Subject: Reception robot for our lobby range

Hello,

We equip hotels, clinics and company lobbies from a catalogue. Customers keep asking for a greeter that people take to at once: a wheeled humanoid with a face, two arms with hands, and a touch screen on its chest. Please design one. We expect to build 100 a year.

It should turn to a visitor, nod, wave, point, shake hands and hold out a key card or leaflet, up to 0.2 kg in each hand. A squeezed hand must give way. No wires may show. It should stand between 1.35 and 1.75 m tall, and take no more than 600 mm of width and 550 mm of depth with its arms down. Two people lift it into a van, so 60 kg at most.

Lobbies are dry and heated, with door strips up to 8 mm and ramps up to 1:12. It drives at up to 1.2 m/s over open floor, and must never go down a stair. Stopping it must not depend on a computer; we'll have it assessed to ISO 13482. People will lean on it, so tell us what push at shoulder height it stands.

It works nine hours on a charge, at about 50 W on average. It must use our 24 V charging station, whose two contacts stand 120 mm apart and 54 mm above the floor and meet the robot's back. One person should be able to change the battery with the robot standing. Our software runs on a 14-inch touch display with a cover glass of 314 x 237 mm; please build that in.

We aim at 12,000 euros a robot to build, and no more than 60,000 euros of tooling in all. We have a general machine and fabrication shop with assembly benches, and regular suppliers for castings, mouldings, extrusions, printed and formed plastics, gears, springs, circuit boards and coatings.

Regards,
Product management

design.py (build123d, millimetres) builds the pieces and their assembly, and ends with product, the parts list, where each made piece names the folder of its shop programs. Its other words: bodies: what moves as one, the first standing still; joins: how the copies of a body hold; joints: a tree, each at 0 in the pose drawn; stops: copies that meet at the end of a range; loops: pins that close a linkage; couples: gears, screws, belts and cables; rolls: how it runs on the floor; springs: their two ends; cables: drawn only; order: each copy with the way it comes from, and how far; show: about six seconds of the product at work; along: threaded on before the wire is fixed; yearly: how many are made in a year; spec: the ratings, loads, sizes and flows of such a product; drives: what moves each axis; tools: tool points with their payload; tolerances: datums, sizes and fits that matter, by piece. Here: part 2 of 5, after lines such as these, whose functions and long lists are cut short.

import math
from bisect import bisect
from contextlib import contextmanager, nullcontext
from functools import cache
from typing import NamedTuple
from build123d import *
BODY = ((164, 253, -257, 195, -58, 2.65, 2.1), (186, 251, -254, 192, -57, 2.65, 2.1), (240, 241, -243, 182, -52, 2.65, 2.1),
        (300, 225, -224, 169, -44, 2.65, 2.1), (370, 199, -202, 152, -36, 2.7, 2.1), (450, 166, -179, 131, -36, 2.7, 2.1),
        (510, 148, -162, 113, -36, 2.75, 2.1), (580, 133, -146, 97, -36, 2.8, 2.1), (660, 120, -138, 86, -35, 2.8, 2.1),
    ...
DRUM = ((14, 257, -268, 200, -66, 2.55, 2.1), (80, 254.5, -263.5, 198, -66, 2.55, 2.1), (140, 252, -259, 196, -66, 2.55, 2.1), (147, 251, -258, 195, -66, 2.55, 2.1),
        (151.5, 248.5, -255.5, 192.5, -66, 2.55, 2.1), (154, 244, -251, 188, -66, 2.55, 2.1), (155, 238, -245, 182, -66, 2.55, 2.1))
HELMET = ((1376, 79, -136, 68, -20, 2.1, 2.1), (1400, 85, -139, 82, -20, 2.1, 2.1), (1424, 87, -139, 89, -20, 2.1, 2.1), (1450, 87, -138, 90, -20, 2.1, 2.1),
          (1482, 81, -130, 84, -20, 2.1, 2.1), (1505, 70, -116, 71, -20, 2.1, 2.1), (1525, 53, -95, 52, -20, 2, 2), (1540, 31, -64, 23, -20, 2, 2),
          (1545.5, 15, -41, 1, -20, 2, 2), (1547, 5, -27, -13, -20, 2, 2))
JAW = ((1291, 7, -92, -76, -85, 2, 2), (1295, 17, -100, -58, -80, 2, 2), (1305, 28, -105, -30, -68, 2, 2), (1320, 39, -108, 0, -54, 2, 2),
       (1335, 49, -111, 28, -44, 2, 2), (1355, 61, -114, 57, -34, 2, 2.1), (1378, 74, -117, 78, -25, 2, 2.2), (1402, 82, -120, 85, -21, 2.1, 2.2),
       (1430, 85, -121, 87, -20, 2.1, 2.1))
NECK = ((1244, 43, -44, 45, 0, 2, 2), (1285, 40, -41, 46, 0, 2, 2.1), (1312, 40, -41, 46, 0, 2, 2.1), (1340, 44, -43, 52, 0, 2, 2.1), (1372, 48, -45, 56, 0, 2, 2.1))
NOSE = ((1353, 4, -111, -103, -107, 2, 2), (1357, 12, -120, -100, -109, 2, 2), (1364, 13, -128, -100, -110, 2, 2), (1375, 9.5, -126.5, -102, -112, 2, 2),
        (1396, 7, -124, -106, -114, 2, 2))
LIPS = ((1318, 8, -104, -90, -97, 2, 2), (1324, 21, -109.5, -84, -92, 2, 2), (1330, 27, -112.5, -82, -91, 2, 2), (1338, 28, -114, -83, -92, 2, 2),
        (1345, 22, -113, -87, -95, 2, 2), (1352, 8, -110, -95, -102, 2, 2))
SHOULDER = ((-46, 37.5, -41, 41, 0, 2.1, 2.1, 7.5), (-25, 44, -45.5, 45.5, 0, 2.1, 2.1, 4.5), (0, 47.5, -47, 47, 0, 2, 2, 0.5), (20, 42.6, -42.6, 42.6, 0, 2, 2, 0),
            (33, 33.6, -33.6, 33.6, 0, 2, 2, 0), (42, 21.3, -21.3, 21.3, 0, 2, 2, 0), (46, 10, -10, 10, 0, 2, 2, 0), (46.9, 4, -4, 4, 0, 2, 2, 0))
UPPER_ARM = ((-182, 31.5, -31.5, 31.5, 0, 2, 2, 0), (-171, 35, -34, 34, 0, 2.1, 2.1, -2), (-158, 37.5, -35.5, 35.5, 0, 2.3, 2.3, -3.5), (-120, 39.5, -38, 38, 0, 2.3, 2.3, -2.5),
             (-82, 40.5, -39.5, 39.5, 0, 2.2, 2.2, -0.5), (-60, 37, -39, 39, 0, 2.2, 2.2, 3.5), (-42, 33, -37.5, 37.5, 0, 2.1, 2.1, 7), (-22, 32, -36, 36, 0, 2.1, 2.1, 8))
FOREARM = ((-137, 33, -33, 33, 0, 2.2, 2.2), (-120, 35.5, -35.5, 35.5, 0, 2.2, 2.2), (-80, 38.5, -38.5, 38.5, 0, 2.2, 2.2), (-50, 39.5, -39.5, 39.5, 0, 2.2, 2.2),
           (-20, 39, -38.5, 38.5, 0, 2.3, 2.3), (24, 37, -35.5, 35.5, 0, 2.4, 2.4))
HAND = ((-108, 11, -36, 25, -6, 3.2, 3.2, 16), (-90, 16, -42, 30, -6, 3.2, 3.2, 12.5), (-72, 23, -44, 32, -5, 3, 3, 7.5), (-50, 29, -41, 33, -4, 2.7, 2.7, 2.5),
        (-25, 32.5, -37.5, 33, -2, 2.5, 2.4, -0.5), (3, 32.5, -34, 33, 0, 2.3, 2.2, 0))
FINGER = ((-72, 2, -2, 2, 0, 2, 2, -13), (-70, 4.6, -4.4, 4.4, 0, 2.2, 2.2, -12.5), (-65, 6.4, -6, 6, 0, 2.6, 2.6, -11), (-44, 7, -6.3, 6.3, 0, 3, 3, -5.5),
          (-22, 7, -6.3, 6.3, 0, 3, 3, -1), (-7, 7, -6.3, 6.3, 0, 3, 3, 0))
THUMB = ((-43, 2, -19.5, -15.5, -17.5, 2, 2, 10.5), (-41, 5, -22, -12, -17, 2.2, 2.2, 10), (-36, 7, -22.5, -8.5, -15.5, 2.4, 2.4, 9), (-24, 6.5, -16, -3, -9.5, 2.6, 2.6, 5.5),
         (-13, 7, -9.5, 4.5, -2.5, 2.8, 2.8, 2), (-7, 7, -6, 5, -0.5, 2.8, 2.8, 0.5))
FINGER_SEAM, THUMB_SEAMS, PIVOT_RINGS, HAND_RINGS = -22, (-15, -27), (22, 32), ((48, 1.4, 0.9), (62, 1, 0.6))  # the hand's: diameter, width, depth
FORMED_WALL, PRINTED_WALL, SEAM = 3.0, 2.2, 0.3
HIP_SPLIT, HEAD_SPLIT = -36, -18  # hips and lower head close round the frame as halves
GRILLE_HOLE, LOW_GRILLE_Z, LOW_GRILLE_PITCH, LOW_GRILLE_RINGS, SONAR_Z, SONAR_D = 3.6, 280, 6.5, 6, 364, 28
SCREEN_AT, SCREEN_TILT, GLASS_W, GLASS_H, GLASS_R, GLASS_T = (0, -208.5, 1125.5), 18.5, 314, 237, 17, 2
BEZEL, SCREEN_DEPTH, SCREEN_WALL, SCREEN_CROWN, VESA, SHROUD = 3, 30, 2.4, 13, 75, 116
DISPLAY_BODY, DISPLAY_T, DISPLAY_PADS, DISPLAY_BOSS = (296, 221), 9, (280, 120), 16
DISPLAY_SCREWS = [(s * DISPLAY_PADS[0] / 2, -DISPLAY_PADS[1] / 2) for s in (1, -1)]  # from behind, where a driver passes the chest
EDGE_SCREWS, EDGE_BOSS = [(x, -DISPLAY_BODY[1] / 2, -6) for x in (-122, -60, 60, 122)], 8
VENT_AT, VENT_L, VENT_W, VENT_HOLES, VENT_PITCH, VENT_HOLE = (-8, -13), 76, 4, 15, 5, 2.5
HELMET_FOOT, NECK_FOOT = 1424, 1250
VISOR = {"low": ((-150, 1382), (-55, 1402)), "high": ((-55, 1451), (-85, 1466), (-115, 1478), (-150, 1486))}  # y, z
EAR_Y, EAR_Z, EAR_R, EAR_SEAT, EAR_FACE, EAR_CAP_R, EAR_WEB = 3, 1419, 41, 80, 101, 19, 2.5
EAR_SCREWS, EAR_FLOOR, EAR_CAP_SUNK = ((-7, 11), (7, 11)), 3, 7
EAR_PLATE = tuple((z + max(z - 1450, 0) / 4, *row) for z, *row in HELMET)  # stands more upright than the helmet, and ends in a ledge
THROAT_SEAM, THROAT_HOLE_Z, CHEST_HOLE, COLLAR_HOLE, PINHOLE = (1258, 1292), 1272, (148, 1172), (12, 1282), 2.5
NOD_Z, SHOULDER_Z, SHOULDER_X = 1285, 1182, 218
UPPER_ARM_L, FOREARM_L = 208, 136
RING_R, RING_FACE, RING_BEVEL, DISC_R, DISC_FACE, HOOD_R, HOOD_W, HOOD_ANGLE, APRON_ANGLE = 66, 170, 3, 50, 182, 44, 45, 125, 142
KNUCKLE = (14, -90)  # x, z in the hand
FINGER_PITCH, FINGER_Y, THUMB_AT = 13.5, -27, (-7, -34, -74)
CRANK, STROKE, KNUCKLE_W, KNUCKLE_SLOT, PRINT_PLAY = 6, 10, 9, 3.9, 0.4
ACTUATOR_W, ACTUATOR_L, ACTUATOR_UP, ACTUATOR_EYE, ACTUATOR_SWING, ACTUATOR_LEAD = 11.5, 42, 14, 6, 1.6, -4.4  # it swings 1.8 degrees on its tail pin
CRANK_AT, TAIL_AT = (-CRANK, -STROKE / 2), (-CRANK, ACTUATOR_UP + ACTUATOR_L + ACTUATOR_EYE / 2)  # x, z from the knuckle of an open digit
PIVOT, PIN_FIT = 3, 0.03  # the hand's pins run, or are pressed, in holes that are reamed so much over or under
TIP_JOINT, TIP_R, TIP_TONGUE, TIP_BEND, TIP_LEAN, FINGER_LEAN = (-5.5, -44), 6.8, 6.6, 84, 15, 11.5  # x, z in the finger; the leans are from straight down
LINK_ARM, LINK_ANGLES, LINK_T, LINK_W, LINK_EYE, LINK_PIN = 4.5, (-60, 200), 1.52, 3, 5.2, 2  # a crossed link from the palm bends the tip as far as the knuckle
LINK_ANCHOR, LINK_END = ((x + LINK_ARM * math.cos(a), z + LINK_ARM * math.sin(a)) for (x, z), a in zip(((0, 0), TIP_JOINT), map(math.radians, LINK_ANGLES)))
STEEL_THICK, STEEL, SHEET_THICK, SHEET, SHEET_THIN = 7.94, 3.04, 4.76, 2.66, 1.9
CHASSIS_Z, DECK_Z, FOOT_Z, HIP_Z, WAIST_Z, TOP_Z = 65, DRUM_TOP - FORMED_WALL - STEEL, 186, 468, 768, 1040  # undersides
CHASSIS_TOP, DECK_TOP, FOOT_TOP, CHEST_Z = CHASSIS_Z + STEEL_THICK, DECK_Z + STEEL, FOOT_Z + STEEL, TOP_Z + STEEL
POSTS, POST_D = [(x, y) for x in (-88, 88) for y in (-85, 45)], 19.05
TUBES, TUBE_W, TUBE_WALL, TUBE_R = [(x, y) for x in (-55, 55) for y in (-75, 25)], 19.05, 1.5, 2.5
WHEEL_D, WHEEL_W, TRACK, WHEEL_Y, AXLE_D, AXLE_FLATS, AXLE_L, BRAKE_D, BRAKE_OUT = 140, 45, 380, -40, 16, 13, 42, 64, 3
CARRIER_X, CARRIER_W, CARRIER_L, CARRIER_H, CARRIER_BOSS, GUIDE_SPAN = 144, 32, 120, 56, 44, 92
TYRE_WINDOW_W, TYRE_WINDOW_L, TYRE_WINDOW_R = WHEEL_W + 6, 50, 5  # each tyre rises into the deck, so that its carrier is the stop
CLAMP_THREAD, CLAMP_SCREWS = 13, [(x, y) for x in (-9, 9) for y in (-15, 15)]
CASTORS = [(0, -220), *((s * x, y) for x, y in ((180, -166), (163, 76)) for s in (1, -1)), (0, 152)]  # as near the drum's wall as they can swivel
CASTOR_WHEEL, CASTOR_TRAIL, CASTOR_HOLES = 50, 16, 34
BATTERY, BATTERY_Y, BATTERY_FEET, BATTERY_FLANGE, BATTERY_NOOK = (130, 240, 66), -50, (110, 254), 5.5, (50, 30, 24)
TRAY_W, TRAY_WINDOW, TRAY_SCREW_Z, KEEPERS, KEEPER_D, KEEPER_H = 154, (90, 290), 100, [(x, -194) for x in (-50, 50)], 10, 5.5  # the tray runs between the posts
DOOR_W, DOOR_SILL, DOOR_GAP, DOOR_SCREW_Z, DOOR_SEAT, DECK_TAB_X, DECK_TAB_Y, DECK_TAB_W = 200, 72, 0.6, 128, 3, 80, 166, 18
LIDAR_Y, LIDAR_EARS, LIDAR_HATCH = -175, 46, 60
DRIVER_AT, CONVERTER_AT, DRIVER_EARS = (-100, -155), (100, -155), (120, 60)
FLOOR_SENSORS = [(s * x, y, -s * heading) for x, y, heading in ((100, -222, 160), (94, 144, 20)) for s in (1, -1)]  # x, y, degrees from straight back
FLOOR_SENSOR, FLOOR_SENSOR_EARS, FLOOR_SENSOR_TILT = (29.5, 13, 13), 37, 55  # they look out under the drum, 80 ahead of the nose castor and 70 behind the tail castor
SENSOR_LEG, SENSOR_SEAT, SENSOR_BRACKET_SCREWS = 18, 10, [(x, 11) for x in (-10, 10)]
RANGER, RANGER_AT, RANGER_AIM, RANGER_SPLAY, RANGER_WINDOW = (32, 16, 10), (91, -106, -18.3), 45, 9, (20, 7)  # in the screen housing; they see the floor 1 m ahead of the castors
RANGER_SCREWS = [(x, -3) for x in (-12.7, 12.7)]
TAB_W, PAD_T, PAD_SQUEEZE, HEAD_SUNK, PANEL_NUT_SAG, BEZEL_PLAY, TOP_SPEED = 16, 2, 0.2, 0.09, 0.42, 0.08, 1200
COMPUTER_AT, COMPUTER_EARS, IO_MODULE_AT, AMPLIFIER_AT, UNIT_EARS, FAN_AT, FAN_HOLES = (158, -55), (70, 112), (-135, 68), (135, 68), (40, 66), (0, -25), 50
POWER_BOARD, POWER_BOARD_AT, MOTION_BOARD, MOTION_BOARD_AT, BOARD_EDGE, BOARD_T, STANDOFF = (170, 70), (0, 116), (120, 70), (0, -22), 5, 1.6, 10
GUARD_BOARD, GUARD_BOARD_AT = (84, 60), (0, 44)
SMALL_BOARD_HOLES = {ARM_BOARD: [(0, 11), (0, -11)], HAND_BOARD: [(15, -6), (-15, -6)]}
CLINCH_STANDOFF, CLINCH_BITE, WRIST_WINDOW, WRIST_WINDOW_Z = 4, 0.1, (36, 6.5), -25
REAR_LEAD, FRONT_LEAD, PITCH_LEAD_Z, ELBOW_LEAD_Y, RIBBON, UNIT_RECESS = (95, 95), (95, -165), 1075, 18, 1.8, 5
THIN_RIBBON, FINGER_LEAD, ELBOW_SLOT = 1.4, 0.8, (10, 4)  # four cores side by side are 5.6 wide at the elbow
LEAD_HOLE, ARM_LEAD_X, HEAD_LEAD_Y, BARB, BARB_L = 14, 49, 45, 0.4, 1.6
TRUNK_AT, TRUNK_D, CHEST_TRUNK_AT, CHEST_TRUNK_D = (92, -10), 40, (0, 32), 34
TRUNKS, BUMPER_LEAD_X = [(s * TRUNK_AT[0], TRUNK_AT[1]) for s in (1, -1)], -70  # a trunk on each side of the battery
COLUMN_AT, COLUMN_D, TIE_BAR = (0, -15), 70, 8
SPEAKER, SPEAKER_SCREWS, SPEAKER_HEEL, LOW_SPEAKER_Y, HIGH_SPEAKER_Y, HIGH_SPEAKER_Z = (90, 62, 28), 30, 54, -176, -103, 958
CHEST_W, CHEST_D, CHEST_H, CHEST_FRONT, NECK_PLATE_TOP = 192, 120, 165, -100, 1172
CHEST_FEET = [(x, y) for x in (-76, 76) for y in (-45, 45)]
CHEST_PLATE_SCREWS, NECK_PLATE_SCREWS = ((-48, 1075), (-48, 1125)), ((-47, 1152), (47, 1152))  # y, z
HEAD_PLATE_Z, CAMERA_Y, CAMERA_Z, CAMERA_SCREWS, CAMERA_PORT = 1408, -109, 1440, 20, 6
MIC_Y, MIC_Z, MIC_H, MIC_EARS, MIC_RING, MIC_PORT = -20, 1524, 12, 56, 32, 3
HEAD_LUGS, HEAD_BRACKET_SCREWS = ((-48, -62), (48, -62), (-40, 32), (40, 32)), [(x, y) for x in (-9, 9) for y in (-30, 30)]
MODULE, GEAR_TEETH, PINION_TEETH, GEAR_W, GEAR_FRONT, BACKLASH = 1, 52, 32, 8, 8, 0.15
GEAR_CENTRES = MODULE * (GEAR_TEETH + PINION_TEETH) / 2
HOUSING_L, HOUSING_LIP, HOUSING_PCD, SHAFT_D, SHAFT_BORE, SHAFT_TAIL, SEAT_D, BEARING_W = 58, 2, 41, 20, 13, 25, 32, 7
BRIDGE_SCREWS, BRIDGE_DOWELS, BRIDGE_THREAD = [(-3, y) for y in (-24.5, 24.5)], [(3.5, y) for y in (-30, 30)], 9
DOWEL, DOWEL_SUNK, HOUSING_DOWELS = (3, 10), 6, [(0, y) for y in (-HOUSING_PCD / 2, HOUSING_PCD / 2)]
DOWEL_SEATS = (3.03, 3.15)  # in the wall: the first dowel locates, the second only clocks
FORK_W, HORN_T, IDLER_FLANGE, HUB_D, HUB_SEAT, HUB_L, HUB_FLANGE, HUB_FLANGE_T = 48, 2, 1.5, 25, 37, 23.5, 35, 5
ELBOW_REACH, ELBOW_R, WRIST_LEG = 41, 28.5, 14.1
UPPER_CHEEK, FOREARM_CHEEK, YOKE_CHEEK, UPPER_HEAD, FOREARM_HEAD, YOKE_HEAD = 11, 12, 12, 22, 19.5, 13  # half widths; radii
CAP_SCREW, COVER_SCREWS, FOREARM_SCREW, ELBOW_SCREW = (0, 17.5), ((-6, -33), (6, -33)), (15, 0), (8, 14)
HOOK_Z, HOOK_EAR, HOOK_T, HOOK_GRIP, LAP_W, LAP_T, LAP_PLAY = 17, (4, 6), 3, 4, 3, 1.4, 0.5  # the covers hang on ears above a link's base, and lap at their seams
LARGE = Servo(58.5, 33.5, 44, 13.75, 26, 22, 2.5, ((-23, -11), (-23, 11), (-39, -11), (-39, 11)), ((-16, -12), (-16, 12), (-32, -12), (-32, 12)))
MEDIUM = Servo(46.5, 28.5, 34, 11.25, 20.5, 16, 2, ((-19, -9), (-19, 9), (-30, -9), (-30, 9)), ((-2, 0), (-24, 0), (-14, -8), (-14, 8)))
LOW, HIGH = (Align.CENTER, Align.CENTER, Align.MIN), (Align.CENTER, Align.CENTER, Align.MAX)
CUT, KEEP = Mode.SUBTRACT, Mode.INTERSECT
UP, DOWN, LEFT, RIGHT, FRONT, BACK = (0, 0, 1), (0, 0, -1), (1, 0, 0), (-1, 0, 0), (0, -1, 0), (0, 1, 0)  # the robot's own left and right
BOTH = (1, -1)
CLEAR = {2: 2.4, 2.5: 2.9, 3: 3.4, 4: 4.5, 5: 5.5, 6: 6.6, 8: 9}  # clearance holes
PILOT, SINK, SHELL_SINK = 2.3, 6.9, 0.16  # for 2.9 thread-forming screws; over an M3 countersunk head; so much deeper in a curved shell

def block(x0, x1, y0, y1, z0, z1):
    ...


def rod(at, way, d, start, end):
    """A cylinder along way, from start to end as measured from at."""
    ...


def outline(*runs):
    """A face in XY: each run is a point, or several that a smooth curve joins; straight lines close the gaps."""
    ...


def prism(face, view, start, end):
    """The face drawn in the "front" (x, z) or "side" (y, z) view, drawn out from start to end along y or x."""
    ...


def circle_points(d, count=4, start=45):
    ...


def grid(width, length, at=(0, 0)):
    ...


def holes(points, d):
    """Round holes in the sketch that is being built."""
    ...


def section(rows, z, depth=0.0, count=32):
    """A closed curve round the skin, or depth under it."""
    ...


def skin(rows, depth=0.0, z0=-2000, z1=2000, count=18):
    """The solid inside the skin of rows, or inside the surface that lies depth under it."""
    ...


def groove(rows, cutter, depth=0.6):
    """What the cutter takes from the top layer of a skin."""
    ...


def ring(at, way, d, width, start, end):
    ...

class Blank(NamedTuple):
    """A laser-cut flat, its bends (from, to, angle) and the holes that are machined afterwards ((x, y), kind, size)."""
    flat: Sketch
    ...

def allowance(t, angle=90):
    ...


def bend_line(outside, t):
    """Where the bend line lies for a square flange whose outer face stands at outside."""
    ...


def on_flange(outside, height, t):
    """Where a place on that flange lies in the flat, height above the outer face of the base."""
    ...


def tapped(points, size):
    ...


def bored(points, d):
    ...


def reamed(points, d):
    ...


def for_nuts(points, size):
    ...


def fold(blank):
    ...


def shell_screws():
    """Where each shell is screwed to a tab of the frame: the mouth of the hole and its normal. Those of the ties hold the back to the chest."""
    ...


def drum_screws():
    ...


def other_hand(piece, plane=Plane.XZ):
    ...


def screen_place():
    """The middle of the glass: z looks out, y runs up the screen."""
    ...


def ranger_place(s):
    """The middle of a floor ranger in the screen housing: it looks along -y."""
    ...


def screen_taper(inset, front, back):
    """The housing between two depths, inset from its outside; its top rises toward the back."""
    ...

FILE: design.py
def make_screen_housing():
    wall = SCREEN_WALL
    outside, room = screen_taper(0, -0.5, -SCREEN_DEPTH), screen_taper(wall + 0.4, -GLASS_T - 2, wall - SCREEN_DEPTH)
    lining = screen_taper(1, -GLASS_T, 1 - SCREEN_DEPTH)
    lining = lining.fillet(8, lining.faces().sort_by(Axis.Z)[0].edges())
    with BuildPart() as housing:
        add(outside)
        fillet(housing.faces().sort_by(Axis.Z)[0].edges(), 9)
        fillet(housing.faces().sort_by(Axis.Z)[-1].edges(), 1)
        with BuildSketch(Plane.XY.offset(-SCREEN_DEPTH)):  # shroud over the arm
            RectangleRounded(SHROUD, SHROUD + 22, 12)
            RectangleRounded(SHROUD - 2 * wall, SHROUD + 22 - 2 * wall, 12 - wall, mode=CUT)
        shroud = extrude(amount=-60, mode=Mode.PRIVATE)
        add(shroud & block(-100, 100, -300, -163, 1040, 1200).moved(screen_place().inverse()))
        for grow, depth in ((0.4, GLASS_T + SEAM), (-3, GLASS_T + 3)):  # rebate for the glass, which stays clear of it
            with BuildSketch():
                RectangleRounded(GLASS_W + 2 * grow, GLASS_H + 2 * grow, GLASS_R + grow)
            extrude(amount=-depth, mode=CUT)
        add(room.fillet(7, room.faces().sort_by(Axis.Z)[0].edges()), mode=CUT)
        with Locations(*[(x, 0, wall - SCREEN_DEPTH) for x in (-VESA / 2 - 9, VESA / 2 + 9)]):  # ribs
            Box(2, GLASS_H - 4, 5, align=LOW)
        with Locations(*[(0, y, wall - SCREEN_DEPTH) for y in (-VESA / 2 - 9, VESA / 2 + 9)]):
            Box(GLASS_W - 4, 2, 5, align=LOW)
        add([rod((x, y, 0), DOWN, 11, DISPLAY_T, SCREEN_DEPTH - 1) for x, y in grid(*DISPLAY_PADS)])
        for x, y, z in EDGE_SCREWS:  # the display's screws have holes wide enough for the print's scatter
            add(block(x - 5, x + 5, y, -GLASS_H / 2 - 1, -GLASS_T - SEAM, z - 5))
            add([rod((x, y, z), FRONT, 3.2, -1, 20), rod((x, y, z), FRONT, 5.4, EDGE_BOSS, 20)], mode=CUT)
        for place in map(ranger_place, BOTH):  # seats of the floor rangers, and their windows in the underside
            seat = Plane(place).offset(-RANGER[2] / 2)
            with BuildSketch(seat):
                Rectangle(*RANGER[:2])
            add(extrude(amount=-12, mode=Mode.PRIVATE) & lining)
            add([rod(seat.from_local_coords(at), seat.z_dir, PILOT, -7, 1) for at in RANGER_SCREWS], mode=CUT)
            with BuildSketch(Plane(place * Rot(90, 0, 0))):
                RectangleRounded(*RANGER_WINDOW, 2)
            extrude(amount=30, mode=CUT)
        for x, y in DISPLAY_SCREWS:
            add([rod((x, y, 0), DOWN, 4, 0, SCREEN_DEPTH), rod((x, y, 0), DOWN, 7.2, DISPLAY_T + DISPLAY_BOSS, SCREEN_DEPTH + 1)], mode=CUT)
        add([rod((x, y, -SCREEN_DEPTH), UP, CLEAR[4], -1, 4) for x, y in grid(VESA, VESA)] + [rod((0, 0, -SCREEN_DEPTH), UP, 24, -1, 4)], mode=CUT)  # VESA 75
        with BuildSketch(Plane.YZ.offset(GLASS_W / 2 + BEZEL + 1)), Locations(VENT_AT):  # vent
            SlotOverall(VENT_L, VENT_W)
        extrude(amount=-2.6, mode=CUT)
        with BuildSketch(Plane.YZ.offset(GLASS_W / 2 + BEZEL)), Locations(VENT_AT), GridLocations(VENT_PITCH, 0, VENT_HOLES, 1):
            Circle(VENT_HOLE / 2)
        extrude(amount=-2 * wall, mode=CUT)
    return housing.part


# ---------------------------------------------------------------- head: resin prints, painted
def visor_outline(grow=0.0):
    (y0, z0), (y1, z1) = VISOR["low"]
    high = tuple((y + grow * (k == 0), z + grow) for k, (y, z) in enumerate(VISOR["high"]))
    return prism(outline((y0, z0 - grow), (y1 + grow, z1 - grow), high), "side", -120, 120)


def ear_bore(grow, start):
    return [rod((0, EAR_Y, EAR_Z), (s, 0, 0), 2 * (EAR_R + grow), start, 120) for s in BOTH]


def make_helmet():
    above = block(-120, 120, -170, 120, HELMET_FOOT, 1600)
    with BuildPart() as helmet:
        add(skin(HELMET, count=26) & above)
        add(visor_outline(SEAM) - skin(HELMET, 1.3, count=26), mode=CUT)  # ledge for the visor's tape
        room = skin(HELMET, 2.8, count=26).cut(*ear_bore(2.5, EAR_SEAT - EAR_WEB))
        add(room, mode=CUT)
        add([visor_outline(-6), *ear_bore(SEAM, EAR_SEAT)], mode=CUT)
        add([rod((0, EAR_Y + y, EAR_Z + z), LEFT, CLEAR[3], -100, 100) for y, z in EAR_SCREWS], mode=CUT)
        ports, ears = [(x, MIC_Y + y, MIC_Z) for x, y in circle_points(MIC_RING, 6, 30)], [(s * MIC_EARS / 2, MIC_Y, MIC_Z) for s in BOTH]
        add([rod(at, UP, 8, UNIT_FOOT, 30) & skin(HELMET, 1.3, count=26) for at in ears])  # bosses and ports of the microphones
        add([rod(at, UP, MIC_PORT, 0, 30) for at in ports] + [rod(at, UP, PILOT, 0, 11) for at in ears], mode=CUT)
    return helmet.part


def make_visor():
    with BuildPart() as visor:
        add(skin(HELMET, -0.6, count=26) & visor_outline())
        add(skin(HELMET, 1.25, count=26), mode=CUT)
        add(rod((0, CAMERA_Y, CAMERA_Z), FRONT, CAMERA_PORT, 0, 50), mode=CUT)  # the face camera's port
    return visor.part


def lower_head(region, *features):
    """Jaw and neck as one hollow shell, with the lugs that the head plate is screwed to."""
    lugs = [block(x - 6 * math.copysign(1, x), x * 2, y - 6, y + 6, HEAD_PLATE_Z - 10, HEAD_PLATE_Z) for x, y in HEAD_LUGS]
    with BuildPart() as shell:
        add([skin(JAW), skin(NECK), *features])
        add(region, mode=KEEP)
        add(skin(JAW, 2.4, z0=1294).cut(*lugs), mode=CUT)
        add(skin(NECK, 2.4), mode=CUT)
        add([block(s * 60, s * 100, EAR_Y - 16, EAR_Y + 16, HEAD_PLATE_Z - 2, 1500) for s in BOTH], mode=CUT)
        add([*ear_bore(SEAM, EAR_SEAT - SEAM), *(rod((x, y, HEAD_PLATE_Z), UP, PILOT, -11, 1) for x, y in HEAD_LUGS)], mode=CUT)
    return shell.part


def make_face_shell():
    (y0, z0), (y1, z1) = VISOR["low"]
    brow = skin(HELMET, 1.6, count=26) & prism(outline((y0, z0 + 1), (y1 - 2, z1 + 1), (y1 - 2, z1 + 4), (y0, z0 + 4)), "side", -120, 120)  # closes the visor from below
    with BuildPart() as face:
        add(lower_head(block(-120, 120, -170, HEAD_SPLIT - SEAM / 2, NECK_FOOT, HELMET_FOOT - SEAM), skin(NOSE, count=10), skin(LIPS, count=10), brow))
        add(block(-19, 19, -130, -100, 1333, 1334.4) - skin(JAW, 0.6), mode=CUT)  # mouth
        add([groove(NECK, block(-0.5, 0.5, -45, -30, *THROAT_SEAM)), rod((0, 0, THROAT_HOLE_Z), FRONT, PINHOLE, 30, 50)], mode=CUT)
    return face.part


def make_nape():
    return lower_head(block(-120, 120, HEAD_SPLIT + SEAM / 2, 120, NECK_FOOT, HELMET_FOOT - SEAM))


@cache
def make_left_ear_plate():
    arch = outline((-54.5, 1403), (-25, 1411), (30, 1400), ((50, 1402), (62, 1440), (54, 1488), (15, 1513), (-30, 1496), (-52, 1460), (-54.5, 1440)))
    with BuildPart() as plate:
        add(skin(EAR_PLATE, -3.5, count=26) & prism(arch, "side", 30, 120))
        add(skin(HELMET, -0.05, count=26), mode=CUT)
        add(ear_bore(1, 60)[0], mode=CUT)
    return plate.part


def make_right_ear_plate():
    return other_hand(make_left_ear_plate(), Plane.YZ)


def make_ear():
    """About its own axis z, seated on z = 0."""
    top, floor = EAR_FACE - EAR_SEAT, EAR_FLOOR
    with BuildPart() as ear:
        with BuildSketch(Plane.XZ):
            with BuildLine():
                Polyline((EAR_CAP_R + 6, top), (EAR_CAP_R + 0.3, top - 5), (EAR_CAP_R + 0.3, top - EAR_CAP_SUNK), (EAR_CAP_R - 2.5, top - EAR_CAP_SUNK), (EAR_CAP_R - 2.5, floor), (0, floor),
                         (0, 0), (EAR_R, 0), (EAR_R, top - 9))
                ThreePointArc((EAR_R, top - 9), (EAR_R - 3, top - 2.5), (EAR_R - 9, top))
                Line((EAR_R - 9, top), (EAR_CAP_R + 6, top))
            make_face()
        revolve(axis=Axis.Z)
        add([ring((0, 0, 0), UP, EAR_R + EAR_CAP_R, 16, -1, top - 7), *(rod((x, y, 0), UP, CLEAR[3], -1, floor + 1) for x, y in EAR_SCREWS)], mode=CUT)
    return ear.part


def make_ear_cap():
    with BuildPart() as cap:
        Cylinder(EAR_CAP_R, 3, align=LOW)
        fillet(cap.edges().sort_by(Axis.Z)[-1], 1.5)
    return cap.part


# ---------------------------------------------------------------- arm covers: PA12 prints. "Horn" and "idler" halves lie on those sides of the forks.
FORK_OUT = FORK_W / 2 + SHEET


def half_space(side):
    return block(-90, 90, side * SEAM / 2, side * 90, -250, 90)


def screwed_half(shell, rows, side, screws, *more):
    """One half of a cover, with a counterbored boss for each screw into the fork's cheek."""
    way = (0, side, 0)
    bosses = [rod((x, 0, z), way, 9, FORK_OUT, 60) for x, z in screws] + list(more)
    with BuildPart() as half:
        add(shell & half_space(side))
        for boss in bosses:
            add(boss & skin(rows, 1))
        for x, z in screws:
            add([rod((x, 0, z), way, CLEAR[2.5], 20, 60), rod((x, 0, z), way, 5.4, FORK_OUT + 3, 60)], mode=CUT)
    return half.part


def cheek_ribs(side, z, half_width):
    """Two ribs that straddle the fork's cheek and keep a cover from turning."""
    return [block(s * (half_width + 0.3), s * (half_width + 2.3), side * (FORK_W / 2 + 0.5), side * 60, z - 3.5, z + 3.5) for s in BOTH]


def cheek_hooks(side, reach, half_width):
    """Two hooks that are slid down over the ears of the fork's cheek; the cover's screws keep them there."""
    top, play = HOOK_Z - reach, PRINT_PLAY / 2
    slot = block(-30, 30, side * (FORK_W / 2 - play), side * (FORK_OUT + play), top - 20, top + SEAM)
    return [block(s * (half_width + SEAM), s * (half_width + SEAM + HOOK_T), side * (FORK_W / 2 - play - HOOK_GRIP), side * 60, top - HOOK_GRIP, top + 7) - slot for s in BOTH]


def seam_laps(rows, side, z0, z1):
    """A strip behind each seam, on the horn's half."""
    under = skin(rows, PRINTED_WALL + LAP_PLAY) & block(-90, 90, -LAP_W, LAP_W, z0, z1)
    return list(((under + block(-90, 90, SEAM, LAP_W, z0, z1)) - skin(rows, PRINTED_WALL + LAP_PLAY + LAP_T)).solids()) if side > 0 else []


def tongue(half_width, low, high):
    """A U seen from the outer side of the arm."""
    return prism(outline((half_width, high), (-half_width, high), ((-half_width, low + 1.2 * half_width), (-0.75 * half_width, low + 0.35 * half_width), (0, low),
                                                                     (0.75 * half_width, low + 0.35 * half_width), (half_width, low + 1.2 * half_width))), "side", 5, 80)


@cache
def shoulder_cap():
    end = math.radians(HOOD_ANGLE - 1)
    slot = outline((0, 0), (-70 * math.cos(end), 70 * math.sin(end)), (-70, 70), (-70, -41), (-33, -41), (-25, -25))
    with BuildPart() as cap:
        add(skin(SHOULDER))
        add(skin(SHOULDER, -1.3, z1=46) & tongue(21, -23, 60))
        add(groove(SHOULDER, tongue(13, -12, 26) - tongue(12, -11, 60), -0.7), mode=CUT)
        add(prism(outline((-70, -47), (70, -38), (70, 70), (-70, 70)), "front", -70, 70), mode=KEEP)
        add(skin(SHOULDER, PRINTED_WALL, z1=46), mode=CUT)
        add(prism(slot, "front", -HOOD_W / 2 - 0.8, HOOD_W / 2 + 0.8), mode=CUT)
        add(groove(SHOULDER, ring((0, 0, 0), BACK, 25, 1, -70, 70)), mode=CUT)
    return cap.part


def make_horn_cap():
    return screwed_half(shoulder_cap(), SHOULDER, 1, [CAP_SCREW], *cheek_ribs(1, -23.5, UPPER_CHEEK))


def make_idler_cap():
    return screwed_half(shoulder_cap(), SHOULDER, -1, [CAP_SCREW], *cheek_ribs(-1, -23.5, UPPER_CHEEK))


@cache
def upper_arm_cover():
    with BuildPart() as cover:
        add(skin(UPPER_ARM))
        add(skin(UPPER_ARM, -2) & tongue(23, -133, -47))
        add(prism(outline((-70, -178), (70, -178), (70, -36), (16, -36), (13, -28), (-13, -28), (-16, -42), (-70, -46)), "front", -70, 70), mode=KEEP)
        add(skin(UPPER_ARM, PRINTED_WALL), mode=CUT)
    return cover.part


def upper_arm_half(side):
    gussets = [block(x - 1.5, x + 1.5, side * FORK_OUT, side * 60, z - 50, z) for x, z in COVER_SCREWS]
    return screwed_half(upper_arm_cover(), UPPER_ARM, side, COVER_SCREWS, *gussets, *cheek_hooks(side, UPPER_REACH, UPPER_CHEEK), *seam_laps(UPPER_ARM, side, -145, -80))


def make_upper_horn_cover():
    return upper_arm_half(1)


def make_upper_idler_cover():
    return upper_arm_half(-1)


@cache
def forearm_cover():
    side_view = outline((-60, 3 - FOREARM_L), (60, 3 - FOREARM_L), (60, -2), ((6, 19.5), (-7, 19), (-17, 10), (-20, -8), (-22, -30), (-30, -50), (-46, -72)), (-60, -72))
    panel = lambda inset: prism(outline((-26 + inset, -114 + inset), (30 - inset, -114 + inset), (34 - inset, -6 - inset), (21 + inset, -3 - inset), (14 + inset, -20 - inset),
                                        (-14 + inset, -26 - inset), (-26 + inset, -62)), "front", -70, 70)
    inner_line = prism(outline((-22, -106), (26, -106), (29.5, -14), (28.5, -14), (25, -105), (-22, -105)), "front", -70, 70)
    with BuildPart() as cover:
        add(skin(FOREARM))
        add(prism(side_view, "front", -70, 70), mode=KEEP)
        for seam in (panel(0) - panel(1), inner_line, *(ring((0, 0, 0), BACK, d, 1, -70, 70) for d in PIVOT_RINGS)):
            add(groove(FOREARM, seam), mode=CUT)
        add(skin(FOREARM, PRINTED_WALL), mode=CUT)
    return cover.part


def forearm_half(side):
    x = FOREARM_SCREW[0]
    gusset = block(x - 4, x + 3, side * FORK_OUT, side * 60, -24, 8)
    return screwed_half(forearm_cover(), FOREARM, side, [FOREARM_SCREW], gusset, *cheek_hooks(side, FOREARM_REACH, FOREARM_CHEEK), *seam_laps(FOREARM, side, -112, -68))


def make_forearm_horn_cover():
    return forearm_half(1)


def make_forearm_idler_cover():
    return forearm_half(-1)


def make_shoulder_disc():
    """Turns with the shoulder pitch. Its hood closes the slot of the cap above and below, however far the arm is raised. About the roll axis."""
    face, back, end, apron = DISC_FACE - SHOULDER_X, RING_FACE - SHOULDER_X - 4, math.radians(HOOD_ANGLE), math.radians(APRON_ANGLE)
    leg = LARGE.width / 2 + SHEET
    with BuildPart() as disc:
        add(rod((0, 0, 0), LEFT, 2 * DISC_R, back, face))
        fillet(disc.edges().sort_by(Axis.X)[-1], 2.5)
        add(rod((0, 0, 0), LEFT, 2 * DISC_R - 5, back - 1, face - 3) - rod((0, 0, 0), LEFT, 74, back - 2, face), mode=CUT)
        add(Solid.make_sphere(49, Plane.XZ, -90, 90) - block(-80, 0, -HOOD_W / 2, HOOD_W / 2, -80, 80), mode=CUT)
        hood = Solid.make_sphere(HOOD_R, Plane.XZ, -90, 90) - Solid.make_sphere(HOOD_R - 2, Plane.XZ, -90, 90)
        sector = outline((0, 0), (-70 * math.cos(end), 70 * math.sin(end)), (-70, 70), (-70, -70), (-70 * math.cos(apron), -70 * math.sin(apron)))
        add(hood & prism(sector, "front", -HOOD_W / 2, HOOD_W / 2))
        add(block(face - 1, face + 9, -17, 17, -leg - 3, -leg))  # lug on the roll bracket
        add(block(back - 1, face + 9, -HOOD_W / 2, HOOD_W / 2, -leg, leg + 0.2), mode=CUT)
        add([block(back - 1, face + 10, -6, 6, -leg - 3, 0), block(-4, 60, -4, 4, -60, 0)], mode=CUT)  # ways for the cable
        near, far = LARGE.side_holes[:2], LARGE.side_holes[2:]
        add([rod((x, y, 0), DOWN, CLEAR[3], 0, 30) for x, y in far] + [rod((x, y, 0), UP, 6.5, -60, 60) for x, y in near], mode=CUT)
        add([rod((x, y, 0), DOWN, 6.5, leg + 3, 60) for x, y in far], mode=CUT)
    return disc.part


def make_elbow_cover():
    """One of two like halves round the elbow servo. About the elbow axis."""
    y, z = ELBOW_SCREW
    flat, leg = FORK_W / 2 - 0.7, MEDIUM.width / 2 + SHEET_THIN
    body = lambda inset: (rod((0, 0, 0), UP, 2 * (ELBOW_R - inset), 0, 35 + inset) + Solid.make_sphere(ELBOW_R - inset, Plane.XY, -90, 0)).cut(
        *(block(-40, 40, s * (flat - inset), s * 40, -40, 22 + inset) for s in BOTH))
    with BuildPart() as cover:
        add(body(0))
        add(body(1.8) - rod((0, y, z), LEFT, 9, leg, 40), mode=CUT)
        add(block(SEAM / 2, 40, -40, 40, -40, 40), mode=KEEP)
        add([rod((0, 0, 0), BACK, MEDIUM.horn + 1.5, -40, 40), rod((0, y, z), LEFT, CLEAR[3], 0, 40), rod((0, y, z), LEFT, 6.2, leg + 3, 40)], mode=CUT)
        with BuildSketch(Plane.XY.offset(-14)), Locations(*[(0, s * ELBOW_LEAD_Y) for s in BOTH]):  # way for the forearm's lead
            SlotOverall(*ELBOW_SLOT)
        extrude(amount=-26, mode=CUT)
    return cover.part


# ---------------------------------------------------------------- hand: PA12 prints, about the wrist axis. The thumb is at -y.
FINGER_YS = [FINGER_Y + k * FINGER_PITCH for k in range(4)]
PALM_SPLIT, PALM_FOOT, PALM_SCREW_Z, PALM_SCREW_Y, PALM_SIDES, LEAD_GROOVE_Y = 2, -78, -17, 17, (-36, 22), -9
LUG_W, LUG_YS = FINGER_PITCH - KNUCKLE_W - 2 * PRINT_PLAY, [FINGER_Y + (k - 0.5) * FINGER_PITCH for k in range(5)]
PALM_PINS = {"Knuckle pin": ((0, 0), PIVOT, 55), "Anchor pin": (LINK_ANCHOR, LINK_PIN, 55), "Tail pin": (TAIL_AT, PIVOT, 60)}  # x, z from the knuckles, diameter, length
THUMB_PIN_L, THUMB_TAIL_PIN_L, THUMB_LUG_T, THUMB_TAIL_WALL = 18, 24, 2.8, 3


class Bore(NamedTuple):
    """A hole in a print that is reamed in a jig, from its mouth along way."""
    at: tuple
    way: tuple
    d: float
    depth: float


def cross_bores(*pins, width=FINGER_PITCH):
    return [Bore((x, -width / 2, z), BACK, d, width + 1) for (x, z), d in pins]


DIGIT_BORES = cross_bores(((0, 0), PIVOT + PIN_FIT), (CRANK_AT, LINK_PIN - PIN_FIT))
FINGER_BORES = cross_bores((TIP_JOINT, LINK_PIN - PIN_FIT))
TIP_BORES = cross_bores((TIP_JOINT, LINK_PIN + PIN_FIT), (LINK_END, LINK_PIN - PIN_FIT), width=TIP_TONGUE)
THUMB_PIN_BORE = Bore((THUMB_AT[0] - KNUCKLE_W / 2 - PRINT_PLAY - THUMB_LUG_T, *THUMB_AT[1:]), LEFT, PIVOT - PIN_FIT, 16)
THUMB_TAIL_BORE = Bore((THUMB_TAIL_WALL, THUMB_AT[1] - TAIL_AT[0], THUMB_AT[2] + TAIL_AT[1]), RIGHT, PIVOT - PIN_FIT, 19.5)
PALM_BORES = [THUMB_PIN_BORE, THUMB_TAIL_BORE,  # the long pins bear in two walls from each side, and pass the middle one freely
              *(Bore((KNUCKLE[0] + x, y, KNUCKLE[1] + z), way, d - PIN_FIT, FINGER_PITCH + LUG_W + 1)
                for (x, z), d, _ in PALM_PINS.values() for y, way in ((LUG_YS[0] - LUG_W / 2, BACK), (LUG_YS[-1] + LUG_W / 2, FRONT)))]


def bore_rods(listed):
    return [rod(b.at, b.way, b.d, -0.5, b.depth) for b in listed]


def digit_places():
    """The knuckle of each finger and of the thumb: y is its axis, it closes toward -x."""
    return [*(Pos(KNUCKLE[0], y, KNUCKLE[1]) for y in FINGER_YS), Pos(*THUMB_AT) * Rot(0, 0, -90)]


def thumb_bay():
    x, y, z = THUMB_AT
    return prism(outline((-60, -120), (y + 29, -120), (y + 29, z - 4), (y + 14, z + 4.5), (y + 14, z + 12.5), (-60, z + 12.5)), "side", -40, x + KNUCKLE_W / 2 + 1)


@cache
def make_left_palm():
    x, z = KNUCKLE
    tx, ty, tz = THUMB_AT
    half, channel = (ACTUATOR_W + PRINT_PLAY) / 2, (WRIST_WINDOW_Z - 1.5, WRIST_WINDOW_Z + 3)
    floor = x - CRANK - half - ACTUATOR_SWING
    with BuildPart() as palm:
        add(skin(HAND) & block(-50, PALM_SPLIT - SEAM / 2, -60, 60, PALM_FOOT, -1))
        core = block(-3, WRIST_LEG, -60, PALM_SIDES[1], PALM_FOOT, -10) + block(tx - 12, 1.5, -60, -19, PALM_FOOT, -10) + block(-50, 1.5, -60, 60, PALM_FOOT, PALM_FOOT + 2)
        core += block(-50, 1.5, -60, ty + 29, PALM_FOOT, tz + 6.5)
        add(skin(HAND, PRINTED_WALL).cut(core, rod((0, 0, PALM_SCREW_Z), LEFT, 10, -50, 0)), mode=CUT)
        add(block(0, WRIST_LEG, *PALM_SIDES, PALM_FOOT, -10) & skin(HAND, PRINTED_WALL + 0.3))
        add(thumb_bay(), mode=CUT)
        for y in LUG_YS:  # lugs between the knuckles
            with BuildSketch(Plane.XZ.offset(-y)):
                with Locations((x, z)):
                    Circle(4.5)
                    with Locations(LINK_ANCHOR):
                        Circle(LINK_EYE / 2)
                Polygon((x - 4.5, z), (x + 4.5, z), (WRIST_LEG, PALM_FOOT + 1), (x - 8, PALM_FOOT + 1), align=None)
            extrude(amount=LUG_W / 2, both=True)
        for s in BOTH:  # lugs beside the thumb
            with BuildSketch(Plane.YZ.offset(tx + s * (KNUCKLE_W / 2 + PRINT_PLAY))):
                with Locations((ty, tz)):
                    Circle(3.3)
                Polygon((ty - 3.3, tz), (ty + 3.3, tz), (ty + 7, tz + 13.5), (ty + 1, tz + 13.5), align=None)
            extrude(amount=s * THUMB_LUG_T)
        for y in FINGER_YS:  # pockets for the fingers' actuators and their rods
            add([block(floor, 30, y - half, y + half, z + ACTUATOR_UP - PRINT_PLAY, channel[1]), block(x - CRANK - 5, 30, y - 2.6, y + 2.6, z - 8, z + ACTUATOR_UP)], mode=CUT)
        y, nose, tail = ty + CRANK, tz + ACTUATOR_UP - PRINT_PLAY, tz + ACTUATOR_UP + ACTUATOR_L + PRINT_PLAY  # the thumb's is let down beside its pocket and pushed in
        add([block(tx - half, tx + half, y - half, y + 10.5, nose, tail), block(tx - half, tx + half, y - ACTUATOR_EYE / 2 - PRINT_PLAY, y + 10.5, nose, -9.5),
             block(tx - 2.6, tx + 2.6, y - 2.6, y + 7.2, tz, tail)], mode=CUT)
        add([block(THUMB_TAIL_WALL, 30, -40, -22, channel[0], -9), block(floor, 30, -30, 18, *channel), block(3, 30, LEAD_GROOVE_Y - 4, LEAD_GROOVE_Y + 4, channel[0], -9)], mode=CUT)  # ways for the leads
        add(bore_rods(PALM_BORES), mode=CUT)
        add([rod((x + dx, LUG_YS[2], z + dz), BACK, d + PRINT_PLAY, -3, 3) for (dx, dz), d, _ in PALM_PINS.values()], mode=CUT)
        add([rod((WRIST_LEG, s * PALM_SCREW_Y, PALM_SCREW_Z), LEFT, PILOT, -12, 1) for s in BOTH], mode=CUT)
        add([rod((0, 0, PALM_SCREW_Z), LEFT, 3.3, -50, 30), rod((0, 0, PALM_SCREW_Z), LEFT, 6.4, -50, WRIST_LEG - 4)], mode=CUT)
    return palm.part


def make_right_palm():
    return other_hand(make_left_palm())


@cache
def make_left_hand_back():
    side_view = outline((-60, -1), (-60, -72), ((-44, -74), (-35, -82), (-29, -95), (-15, -103), (5, -104), (21, -98), (33, -84)), (60, -84), (60, -1))
    with BuildPart() as back:
        add(skin(HAND) & prism(side_view, "side", PALM_SPLIT + SEAM / 2, 50))
        for d, width, depth in HAND_RINGS:
            add(groove(HAND, ring((0, -5, -58), LEFT, d, width, 5, 50), depth), mode=CUT)
        add(skin(HAND, PRINTED_WALL) - rod((0, 0, PALM_SCREW_Z), LEFT, 8, WRIST_LEG + SHEET, 50), mode=CUT)
        add([block(-10, KNUCKLE[0] + 7.6, -37, 24, -120, PALM_FOOT), block(-10, 4.5, -60, -30, -120, -60)], mode=CUT)  # room for the digits
        add(rod((0, 0, PALM_SCREW_Z), LEFT, PILOT, 0, 28), mode=CUT)
    return back.part


def make_right_hand_back():
    return other_hand(make_left_hand_back())


CRANK_ANGLE = math.degrees(math.atan(STROKE / 2 / CRANK))  # the crank stands this far below level when a digit is open


def digit(shaft):
    """A shaft on the forked knuckle, whose crank takes the eye of the actuator's rod."""
    with BuildPart() as piece:
        with BuildSketch(Plane.XZ):
            Circle(6.5)
            with Locations((0, -4.5)):
                Rectangle(11, 9)
            SlotCenterPoint(Vector(CRANK_AT) / 2, CRANK_AT, 6.2)
        extrude(amount=KNUCKLE_W / 2, both=True)
        add(shaft)
        add([block(-20, 2.5, -KNUCKLE_SLOT / 2, KNUCKLE_SLOT / 2, -9.5, 10), *bore_rods(DIGIT_BORES)], mode=CUT)
    return piece.part

def jointed(rows, *joints):
    """A digit's shaft. The thumb's outer joints and the first of each finger's are only seams"""
    return skin(rows, count=16).cut(*(groove(rows, block(-40, 40, -40, 40, z - 0.9, z + 0.9), 1) for z in joints))


def tip_room(lean, y0, y1):
    """What one half of the tip's joint leaves free for the other, which points so many degrees from straight down."""
    with BuildPart(mode=Mode.PRIVATE) as room:
        with BuildSketch(Plane.XZ.offset(-y1)), Locations(Pos(*TIP_JOINT) * Rot(0, 0, -90 - lean) * Pos(10, 0)):
            SlotCenterToCenter(20, 2 * (TIP_R + PRINT_PLAY))
        extrude(amount=y1 - y0)
    return room.part


def finger_half(end):
    """The finger's shaft from the height end to the round of the tip's joint."""
    x, z = TIP_JOINT
    return jointed(FINGER, FINGER_SEAM) & (block(-30, 30, -10, 10, z, end) + rod((x, 0, z), BACK, 2 * TIP_R, -10, 10))


def make_finger():
    (x, z), fork = TIP_JOINT, TIP_TONGUE / 2 + PRINT_PLAY
    with BuildPart() as finger:
        add(digit(finger_half(-7.5)))
        add([tip_room(TIP_LEAN + TIP_BEND, -fork, fork), block(-20, 20, -fork, fork, z - 10, z + 4), block(-20, 20, -KNUCKLE_SLOT / 2, KNUCKLE_SLOT / 2, -9.5, 10)], mode=CUT)
        with BuildSketch(Plane.XZ):  # way for the link
            Polygon((4.5, -9), (-2.5, -9), (-5, FINGER_SEAM + 4), (-20, FINGER_SEAM + 4), (-20, z), (x + 1, z), align=None)
        extrude(amount=LINK_T / 2 + PRINT_PLAY, both=True, mode=CUT)
        with BuildSketch(Plane.XZ):  # the anchor pin runs in this notch, whose ends take a push that would overload the actuator
            with BuildLine(mode=Mode.PRIVATE) as sweep:
                CenterArc((0, 0), LINK_ARM, LINK_ANGLES[0], 2 * CRANK_ANGLE)
            SlotArc(sweep.wire(), LINK_PIN + PRINT_PLAY)
            Polygon(*[(r * math.cos(a), r * math.sin(a)) for r, a in ((r, math.radians(LINK_ANGLES[0] + k * CRANK_ANGLE)) for r, k in ((LINK_ARM, 0), (8, 0), (8, 1), (8, 2), (LINK_ARM, 2)))], align=None)
        extrude(amount=10, both=True, mode=CUT)
        add(bore_rods(FINGER_BORES), mode=CUT)
    return finger.part


def make_finger_tip():
    (x, z), tongue = TIP_JOINT, TIP_TONGUE / 2
    with BuildPart() as tip:
        add(finger_half(-80))
        add([tip_room(180 + FINGER_LEAN - TIP_BEND, *side) for side in ((tongue, 10), (-10, -tongue))], mode=CUT)
        add(block(-30, x + 2, -LINK_T / 2 - PRINT_PLAY, LINK_T / 2 + PRINT_PLAY, z - 5, 0), mode=CUT)
        add(bore_rods(TIP_BORES), mode=CUT)
    return tip.part


def blank_finger_link():
    with BuildSketch() as flat:
        SlotCenterPoint((Vector(LINK_ANCHOR) + Vector(LINK_END)) / 2, LINK_END, LINK_W)
        with Locations(LINK_ANCHOR, LINK_END):
            Circle(LINK_EYE / 2)
    return Blank(flat.sketch, LINK_T, machined=reamed([LINK_ANCHOR, LINK_END], LINK_PIN + PIN_FIT), base=tuple((Vector(LINK_ANCHOR) + Vector(LINK_END)) / 2)[:2])


def make_finger_link():
    return fold(blank_finger_link())


@cache
def make_left_thumb():
    return digit(jointed(THUMB, *THUMB_SEAMS) - block(-20, 20, -20, 20, -7.5, 0))


def make_right_thumb():
    return other_hand(make_left_thumb())


# ---------------------------------------------------------------- base and frame: laser-cut steel
def level(rows, z, depth):
    """A level outline, depth inside a skin, as a face at z = 0."""
    return Face(section(rows, z, depth)).moved(Pos(0, 0, -z))


def guide_points():
    return [(s * CARRIER_X, WHEEL_Y + e * GUIDE_SPAN / 2) for s in BOTH for e in BOTH]


def castor_screws():
    return [p for at in CASTORS for p in grid(CASTOR_HOLES, CASTOR_HOLES, at)]


def board_holes(size, at=(0, 0)):
    """At the corners; the long power board has two more in the middle, and the boards in arm and hand two in all."""
    corners = SMALL_BOARD_HOLES.get(size, grid(size[0] - 2 * BOARD_EDGE, size[1] - 2 * BOARD_EDGE))
    return [(at[0] + x, at[1] + y) for x, y in corners + [(0, y) for _, y in corners[:2] if size == POWER_BOARD]]


def sensor_bracket_places():
    """Under the chassis plate: y looks out, z down."""
    return [Pos(x, y, CHASSIS_Z) * Rot(0, 0, heading) * Rot(0, 180, 0) for x, y, heading in FLOOR_SENSORS]


def floor_sensor_places():
    return [place * Pos(0, 0, 2 * SHEET) * Rot(-FLOOR_SENSOR_TILT, 0, 0) * Pos(0, -SENSOR_SEAT, -SHEET) for place in sensor_bracket_places()]


def sensor_bracket_screws():
    return [tuple((place * Pos(*at)).position)[:2] for place in sensor_bracket_places() for at in SENSOR_BRACKET_SCREWS]


def low_leads():
    """Where the leads of the charge contacts, the bumper and the floor sensors come up."""
    return [(s * x, y) for x, y in (REAR_LEAD, FRONT_LEAD) for s in BOTH]


def blank_chassis_plate():
    """Thick, for the castors stand far outside the posts."""
    with BuildSketch() as flat:
        add(level(DRUM, 100, 14))
        with Locations(*[(s * TRACK / 2, WHEEL_Y) for s in BOTH]):
            RectangleRounded(WHEEL_W + 12, WHEEL_D + 12, 10, mode=CUT)
        with Locations(*[(s * (CARRIER_X - 8), WHEEL_Y) for s in BOTH]):
            RectangleRounded(CARRIER_W + 56, CARRIER_BOSS + 6, 5, mode=CUT)
        holes(POSTS, CLEAR[8])
        holes(low_leads(), LEAD_HOLE)
    return Blank(flat.sketch, STEEL_THICK, machined=bored(guide_points(), CLEAR[5]) + tapped([*castor_screws(), *KEEPERS], 4) + tapped(sensor_bracket_screws(), 3), base=(0, 100))


def blank_deck():
    """Two tabs hang down behind, for the battery's tray and door."""
    t, tabs = STEEL, [s * DECK_TAB_X for s in BOTH]
    line, screws = bend_line(DECK_TAB_Y, t), [(x, on_flange(DECK_TAB_Y, DECK_TOP - z, t)) for z in (DOOR_SCREW_Z, TRAY_SCREW_Z) for x in tabs]
    with BuildSketch() as flat:
        add(level(DRUM, 100, 20))
        with Locations((0, DECK_TAB_Y - 3 * t)):
            Rectangle(DOOR_W + 20, 40, align=(Align.CENTER, Align.MIN), mode=CUT)
        with Locations(*[(x, screws[-1][1] + 8) for x in tabs]):
            RectangleRounded(DECK_TAB_W, 80, 4, align=(Align.CENTER, Align.MAX))
        with Locations(*[(s * TRACK / 2, WHEEL_Y) for s in BOTH]):
            RectangleRounded(TYRE_WINDOW_W, TYRE_WINDOW_L, TYRE_WINDOW_R, mode=CUT)
        holes(POSTS, CLEAR[8])
        holes(guide_points(), CLEAR[5])
        holes(TRUNKS, TRUNK_D)
    return Blank(flat.sketch, t, [((x - DECK_TAB_W / 2, line), (x + DECK_TAB_W / 2, line), -90) for x in tabs],
                 tapped([*((p.X, p.Y) for p in drum_screws()), *grid(LIDAR_EARS, LIDAR_EARS, (0, LIDAR_Y))], 3) + tapped(screws, 4))


def blank_battery_tray():
    """A drawer on the chassis plate: its slots run under the keepers, and the ears of its rear lip are screwed to the deck's tabs."""
    t, nose, outside = STEEL, KEEPERS[0][1] - 12, DECK_TAB_Y + STEEL
    ears = on_flange(outside, TRAY_SCREW_Z - CHASSIS_TOP, t)
    with BuildSketch() as flat:
        with Locations((0, nose)):
            RectangleRounded(TRAY_W, ears + 8 - nose, 10, align=(Align.CENTER, Align.MIN))
        with Locations((0, ears)):
            RectangleRounded(2 * DECK_TAB_X + DECK_TAB_W, 20, 4)
        with Locations((0, (nose + outside) / 2)):
            RectangleRounded(*TRAY_WINDOW, 10, mode=CUT)
        for x, y in KEEPERS:
            with Locations((x, nose)):
                SlotCenterToCenter(2 * (y + 2 - nose), KEEPER_D + 0.6, rotation=90, mode=CUT)
                Rectangle(13, 13, rotation=45, mode=CUT)  # lead-in
        holes([(s * DECK_TAB_X, ears) for s in BOTH], CLEAR[5])
    return Blank(flat.sketch, t, [across_x(bend_line(outside, t), TRAY_W / 2)], tapped(grid(*BATTERY_FEET, (0, BATTERY_Y)), 4), (TRAY_W / 2 - 10, 0))


def blank_sensor_bracket():
    t, half, wide = SHEET, FLOOR_SENSOR_EARS / 2 + 5, allowance(SHEET, FLOOR_SENSOR_TILT)
    with BuildSketch() as flat:
        with Locations((0, -wide / 2)):
            RectangleRounded(2 * half, 2 * SENSOR_LEG + wide, 4)
        holes(SENSOR_BRACKET_SCREWS, CLEAR[3])
    return Blank(flat.sketch, t, [across_x(-wide / 2, half, FLOOR_SENSOR_TILT)], tapped([(s * FLOOR_SENSOR_EARS / 2, -wide - SENSOR_SEAT) for s in BOTH], 3), (0, SENSOR_LEG / 2))


def blank_axle_clamp():
    with BuildSketch() as flat:
        RectangleRounded(CARRIER_W, CARRIER_BOSS, 3)
    return Blank(flat.sketch, STEEL_THICK, machined=bored(CLAMP_SCREWS, CLEAR[5]))


def shell_tabs(plate_z, *keys):
    """Adds an arm with a bent tab to the sketch in hand for each screw of those shells; gives its bends and tapped holes."""
    t, bends, taps = STEEL, [], []
    for point, normal in (s for key in keys for s in shell_screws()[key]):
        seat, out = point - normal * (FORMED_WALL + PAD_T - PAD_SQUEEZE), Vector(normal.X, normal.Y).normalized()
        sign = 1 if seat.Z > plate_z else -1
        angle = math.pi / 2 + sign * math.asin(normal.Z)
        straight = ((seat.Z - plate_z if sign > 0 else plate_z + t - seat.Z) - 2 * t * (1 - math.cos(angle))) / math.sin(angle)
        start = Vector(seat.X, seat.Y) - out * (2 * t * math.sin(angle) + straight * math.cos(angle))
        wide, side = allowance(t, math.degrees(angle)), Vector(-out.Y, out.X) * TAB_W / 2
        line, hole = start + out * wide / 2, start + out * (wide + straight)
        root = start - out * 75
        with Locations(Pos((root + hole) / 2) * Rot(0, 0, math.degrees(math.atan2(out.Y, out.X)))):
            SlotCenterToCenter((hole - root).length, TAB_W)
        bends.append((tuple(line - side)[:2], tuple(line + side)[:2], sign * math.degrees(angle)))
        taps.append((hole.X, hole.Y))
    return bends, tapped(taps, 3)


def column_holes():
    """For the tubes, and for the trunk, which is tied to the bar across its hole. The cable ties aren't drawn"""
    with Locations(*TUBES):
        Rectangle(TUBE_W + 0.4, TUBE_W + 0.4, mode=CUT)
    holes([COLUMN_AT], COLUMN_D)
    with Locations((0, TIE_BAR)):
        Rectangle(COLUMN_D, TIE_BAR)


def units():
    """The cased units on the foot plate, which the raised skirt lays open: name, place and holes."""
    return [*(("Computer", (s * COMPUTER_AT[0], COMPUTER_AT[1]), COMPUTER_EARS) for s in BOTH), ("Wheel driver", DRIVER_AT, DRIVER_EARS), ("Converter", CONVERTER_AT, DRIVER_EARS),
            ("Signal module", IO_MODULE_AT, UNIT_EARS), ("Amplifier", AMPLIFIER_AT, UNIT_EARS)]


def speaker_foot_screws():
    return [(s * SPEAKER_SCREWS / 2, LOW_SPEAKER_Y + SPEAKER_HEEL - 10) for s in BOTH]


def blank_foot_plate():
    screws = [*(p for _, at, ears in units() for p in grid(*ears, at)), *speaker_foot_screws(), *board_holes(POWER_BOARD, POWER_BOARD_AT),
              *board_holes(GUARD_BOARD, GUARD_BOARD_AT), *grid(FAN_HOLES, FAN_HOLES, FAN_AT)]
    with BuildSketch() as flat:
        add(level(BODY, 200, 22))
        bends, taps = shell_tabs(FOOT_Z, "skirt")
        holes(POSTS, CLEAR[8])
        holes(TUBES, 8)  # vents for welding
        holes(TRUNKS, TRUNK_D)
        holes([FAN_AT], 56)
        with Locations((0, LIDAR_Y)):  # the lidar is unscrewed, drawn 2 forward from the lead cover and lifted out through this
            RectangleRounded(LIDAR_HATCH, LIDAR_HATCH, 4, mode=CUT)
    return Blank(flat.sketch, STEEL, bends, taps + tapped(screws, 3), (0, -120))


def blank_hip_plate():
    with BuildSketch() as flat:
        with Locations((0, -25)):
            RectangleRounded(200, 160, 25)
        bends, taps = shell_tabs(HIP_Z, "hip front", "hip back")
        column_holes()
    return Blank(flat.sketch, STEEL, bends, taps, (0, -90))


def blank_waist_plate():
    with BuildSketch() as flat:
        with Locations((0, -25)):
            RectangleRounded(150, 140, 10)
        bends, taps = shell_tabs(WAIST_Z, "flank", "back low")
        column_holes()
    return Blank(flat.sketch, STEEL, bends, taps, (0, -75))


def blank_top_plate():
    t, width = STEEL, 50
    line, hole = bend_line(-HIGH_SPEAKER_Y, t), on_flange(-HIGH_SPEAKER_Y, TOP_Z + t - HIGH_SPEAKER_Z, t)
    with BuildSketch() as flat:
        with Locations((0, -14)):
            RectangleRounded(200, 160, 12)
        with Locations((0, -hole / 2 - 10)):  # tongue for the chest speaker
            RectangleRounded(width, hole, 4)
        bends, taps = shell_tabs(TOP_Z, "chest", "back")
        holes([CHEST_TRUNK_AT], CHEST_TRUNK_D)
        holes([(s * SPEAKER_SCREWS / 2, -hole) for s in BOTH], CLEAR[4])
        holes(board_holes(MOTION_BOARD, MOTION_BOARD_AT), 8)  # clear the studs of the motion board's standoffs
    return Blank(flat.sketch, t, [((-width / 2, -line), (width / 2, -line), -90), *bends], taps + for_nuts(CHEST_FEET, 4))


def make_column_tube():
    with BuildPart() as tube:
        with BuildSketch():
            RectangleRounded(TUBE_W, TUBE_W, TUBE_R)
            RectangleRounded(TUBE_W - 2 * TUBE_WALL, TUBE_W - 2 * TUBE_WALL, TUBE_R - TUBE_WALL, mode=CUT)
        extrude(amount=TOP_Z - FOOT_TOP)
    return tube.part


# ---------------------------------------------------------------- brackets: laser-cut and bent sheet
def across_x(y, half, angle=90):
    return (-half, y), (half, y), angle


def across_y(x, y0, y1, angle=90):
    return (x, y0), (x, y1), angle


def blank_speaker_bracket():
    t, half, heel = SHEET, 25, SPEAKER_HEEL
    hole = on_flange(0, LOW_GRILLE_Z - FOOT_TOP, t)
    with BuildSketch() as flat:
        with Locations((0, (heel - hole - 10) / 2)):
            RectangleRounded(2 * half, heel + hole + 10, 4)
        holes([(x, y - LOW_SPEAKER_Y) for x, y in speaker_foot_screws()], CLEAR[3])
        holes([(s * SPEAKER_SCREWS / 2, -hole) for s in BOTH], CLEAR[4])
    return Blank(flat.sketch, t, [across_x(-bend_line(0, t), half)], base=(0, heel - 3))


def dowel_seats():
    """Each size of dowel hole in the wall, with its place under the housing and under the bridge, as seen from the inside."""
    return [(d, [at, (x - GEAR_CENTRES, y)]) for d, at, (x, y) in zip(DOWEL_SEATS, HOUSING_DOWELS, BRIDGE_DOWELS)]


def module_holes(place):
    """Cuts the large holes for a turn module in the sketch in hand, and gives those that are drilled; place puts its axis and turns its servo, which lies toward -x."""
    on = lambda points, x=0: [tuple((place * Pos(x, 0) * Pos(*p)).position)[:2] for p in points]
    holes(on([(0, 0)]), SEAT_D - 3)
    holes(on([(-GEAR_CENTRES, 0)]), MODULE * (PINION_TEETH + 2) + 1.5)
    return (bored(on(circle_points(HOUSING_PCD)) + on(LARGE.face_holes, -GEAR_CENTRES), CLEAR[3]) + bored(on(BRIDGE_SCREWS, -GEAR_CENTRES), CLEAR[4])
            + tuple(hole for d, points in dowel_seats() for hole in reamed(on(points), d)))


def blank_chest_frame():
    t, machined = SHEET_THICK, bored(CHEST_FEET, CLEAR[4]) + tapped(board_holes(MOTION_BOARD, MOTION_BOARD_AT), 3)
    wall = lambda z: on_flange(CHEST_W / 2, z - CHEST_Z, t)
    with BuildSketch() as flat:
        RectangleRounded(2 * wall(CHEST_Z + CHEST_H), CHEST_D, 14)
        holes([CHEST_TRUNK_AT], CHEST_TRUNK_D + 4)  # clears the bush in the top plate
        for s in BOTH:
            machined += module_holes(Pos(s * wall(SHOULDER_Z), 0) * Rot(0, 0, 90 - 90 * s))
            machined += bored([(s * wall(z), y) for y, z in CHEST_PLATE_SCREWS + NECK_PLATE_SCREWS], CLEAR[4])
            holes([(s * wall(PITCH_LEAD_Z), 0)], LEAD_HOLE)  # servo lead
    return Blank(flat.sketch, t, [across_y(s * bend_line(CHEST_W / 2, t), -CHEST_D / 2, CHEST_D / 2) for s in BOTH], machined)
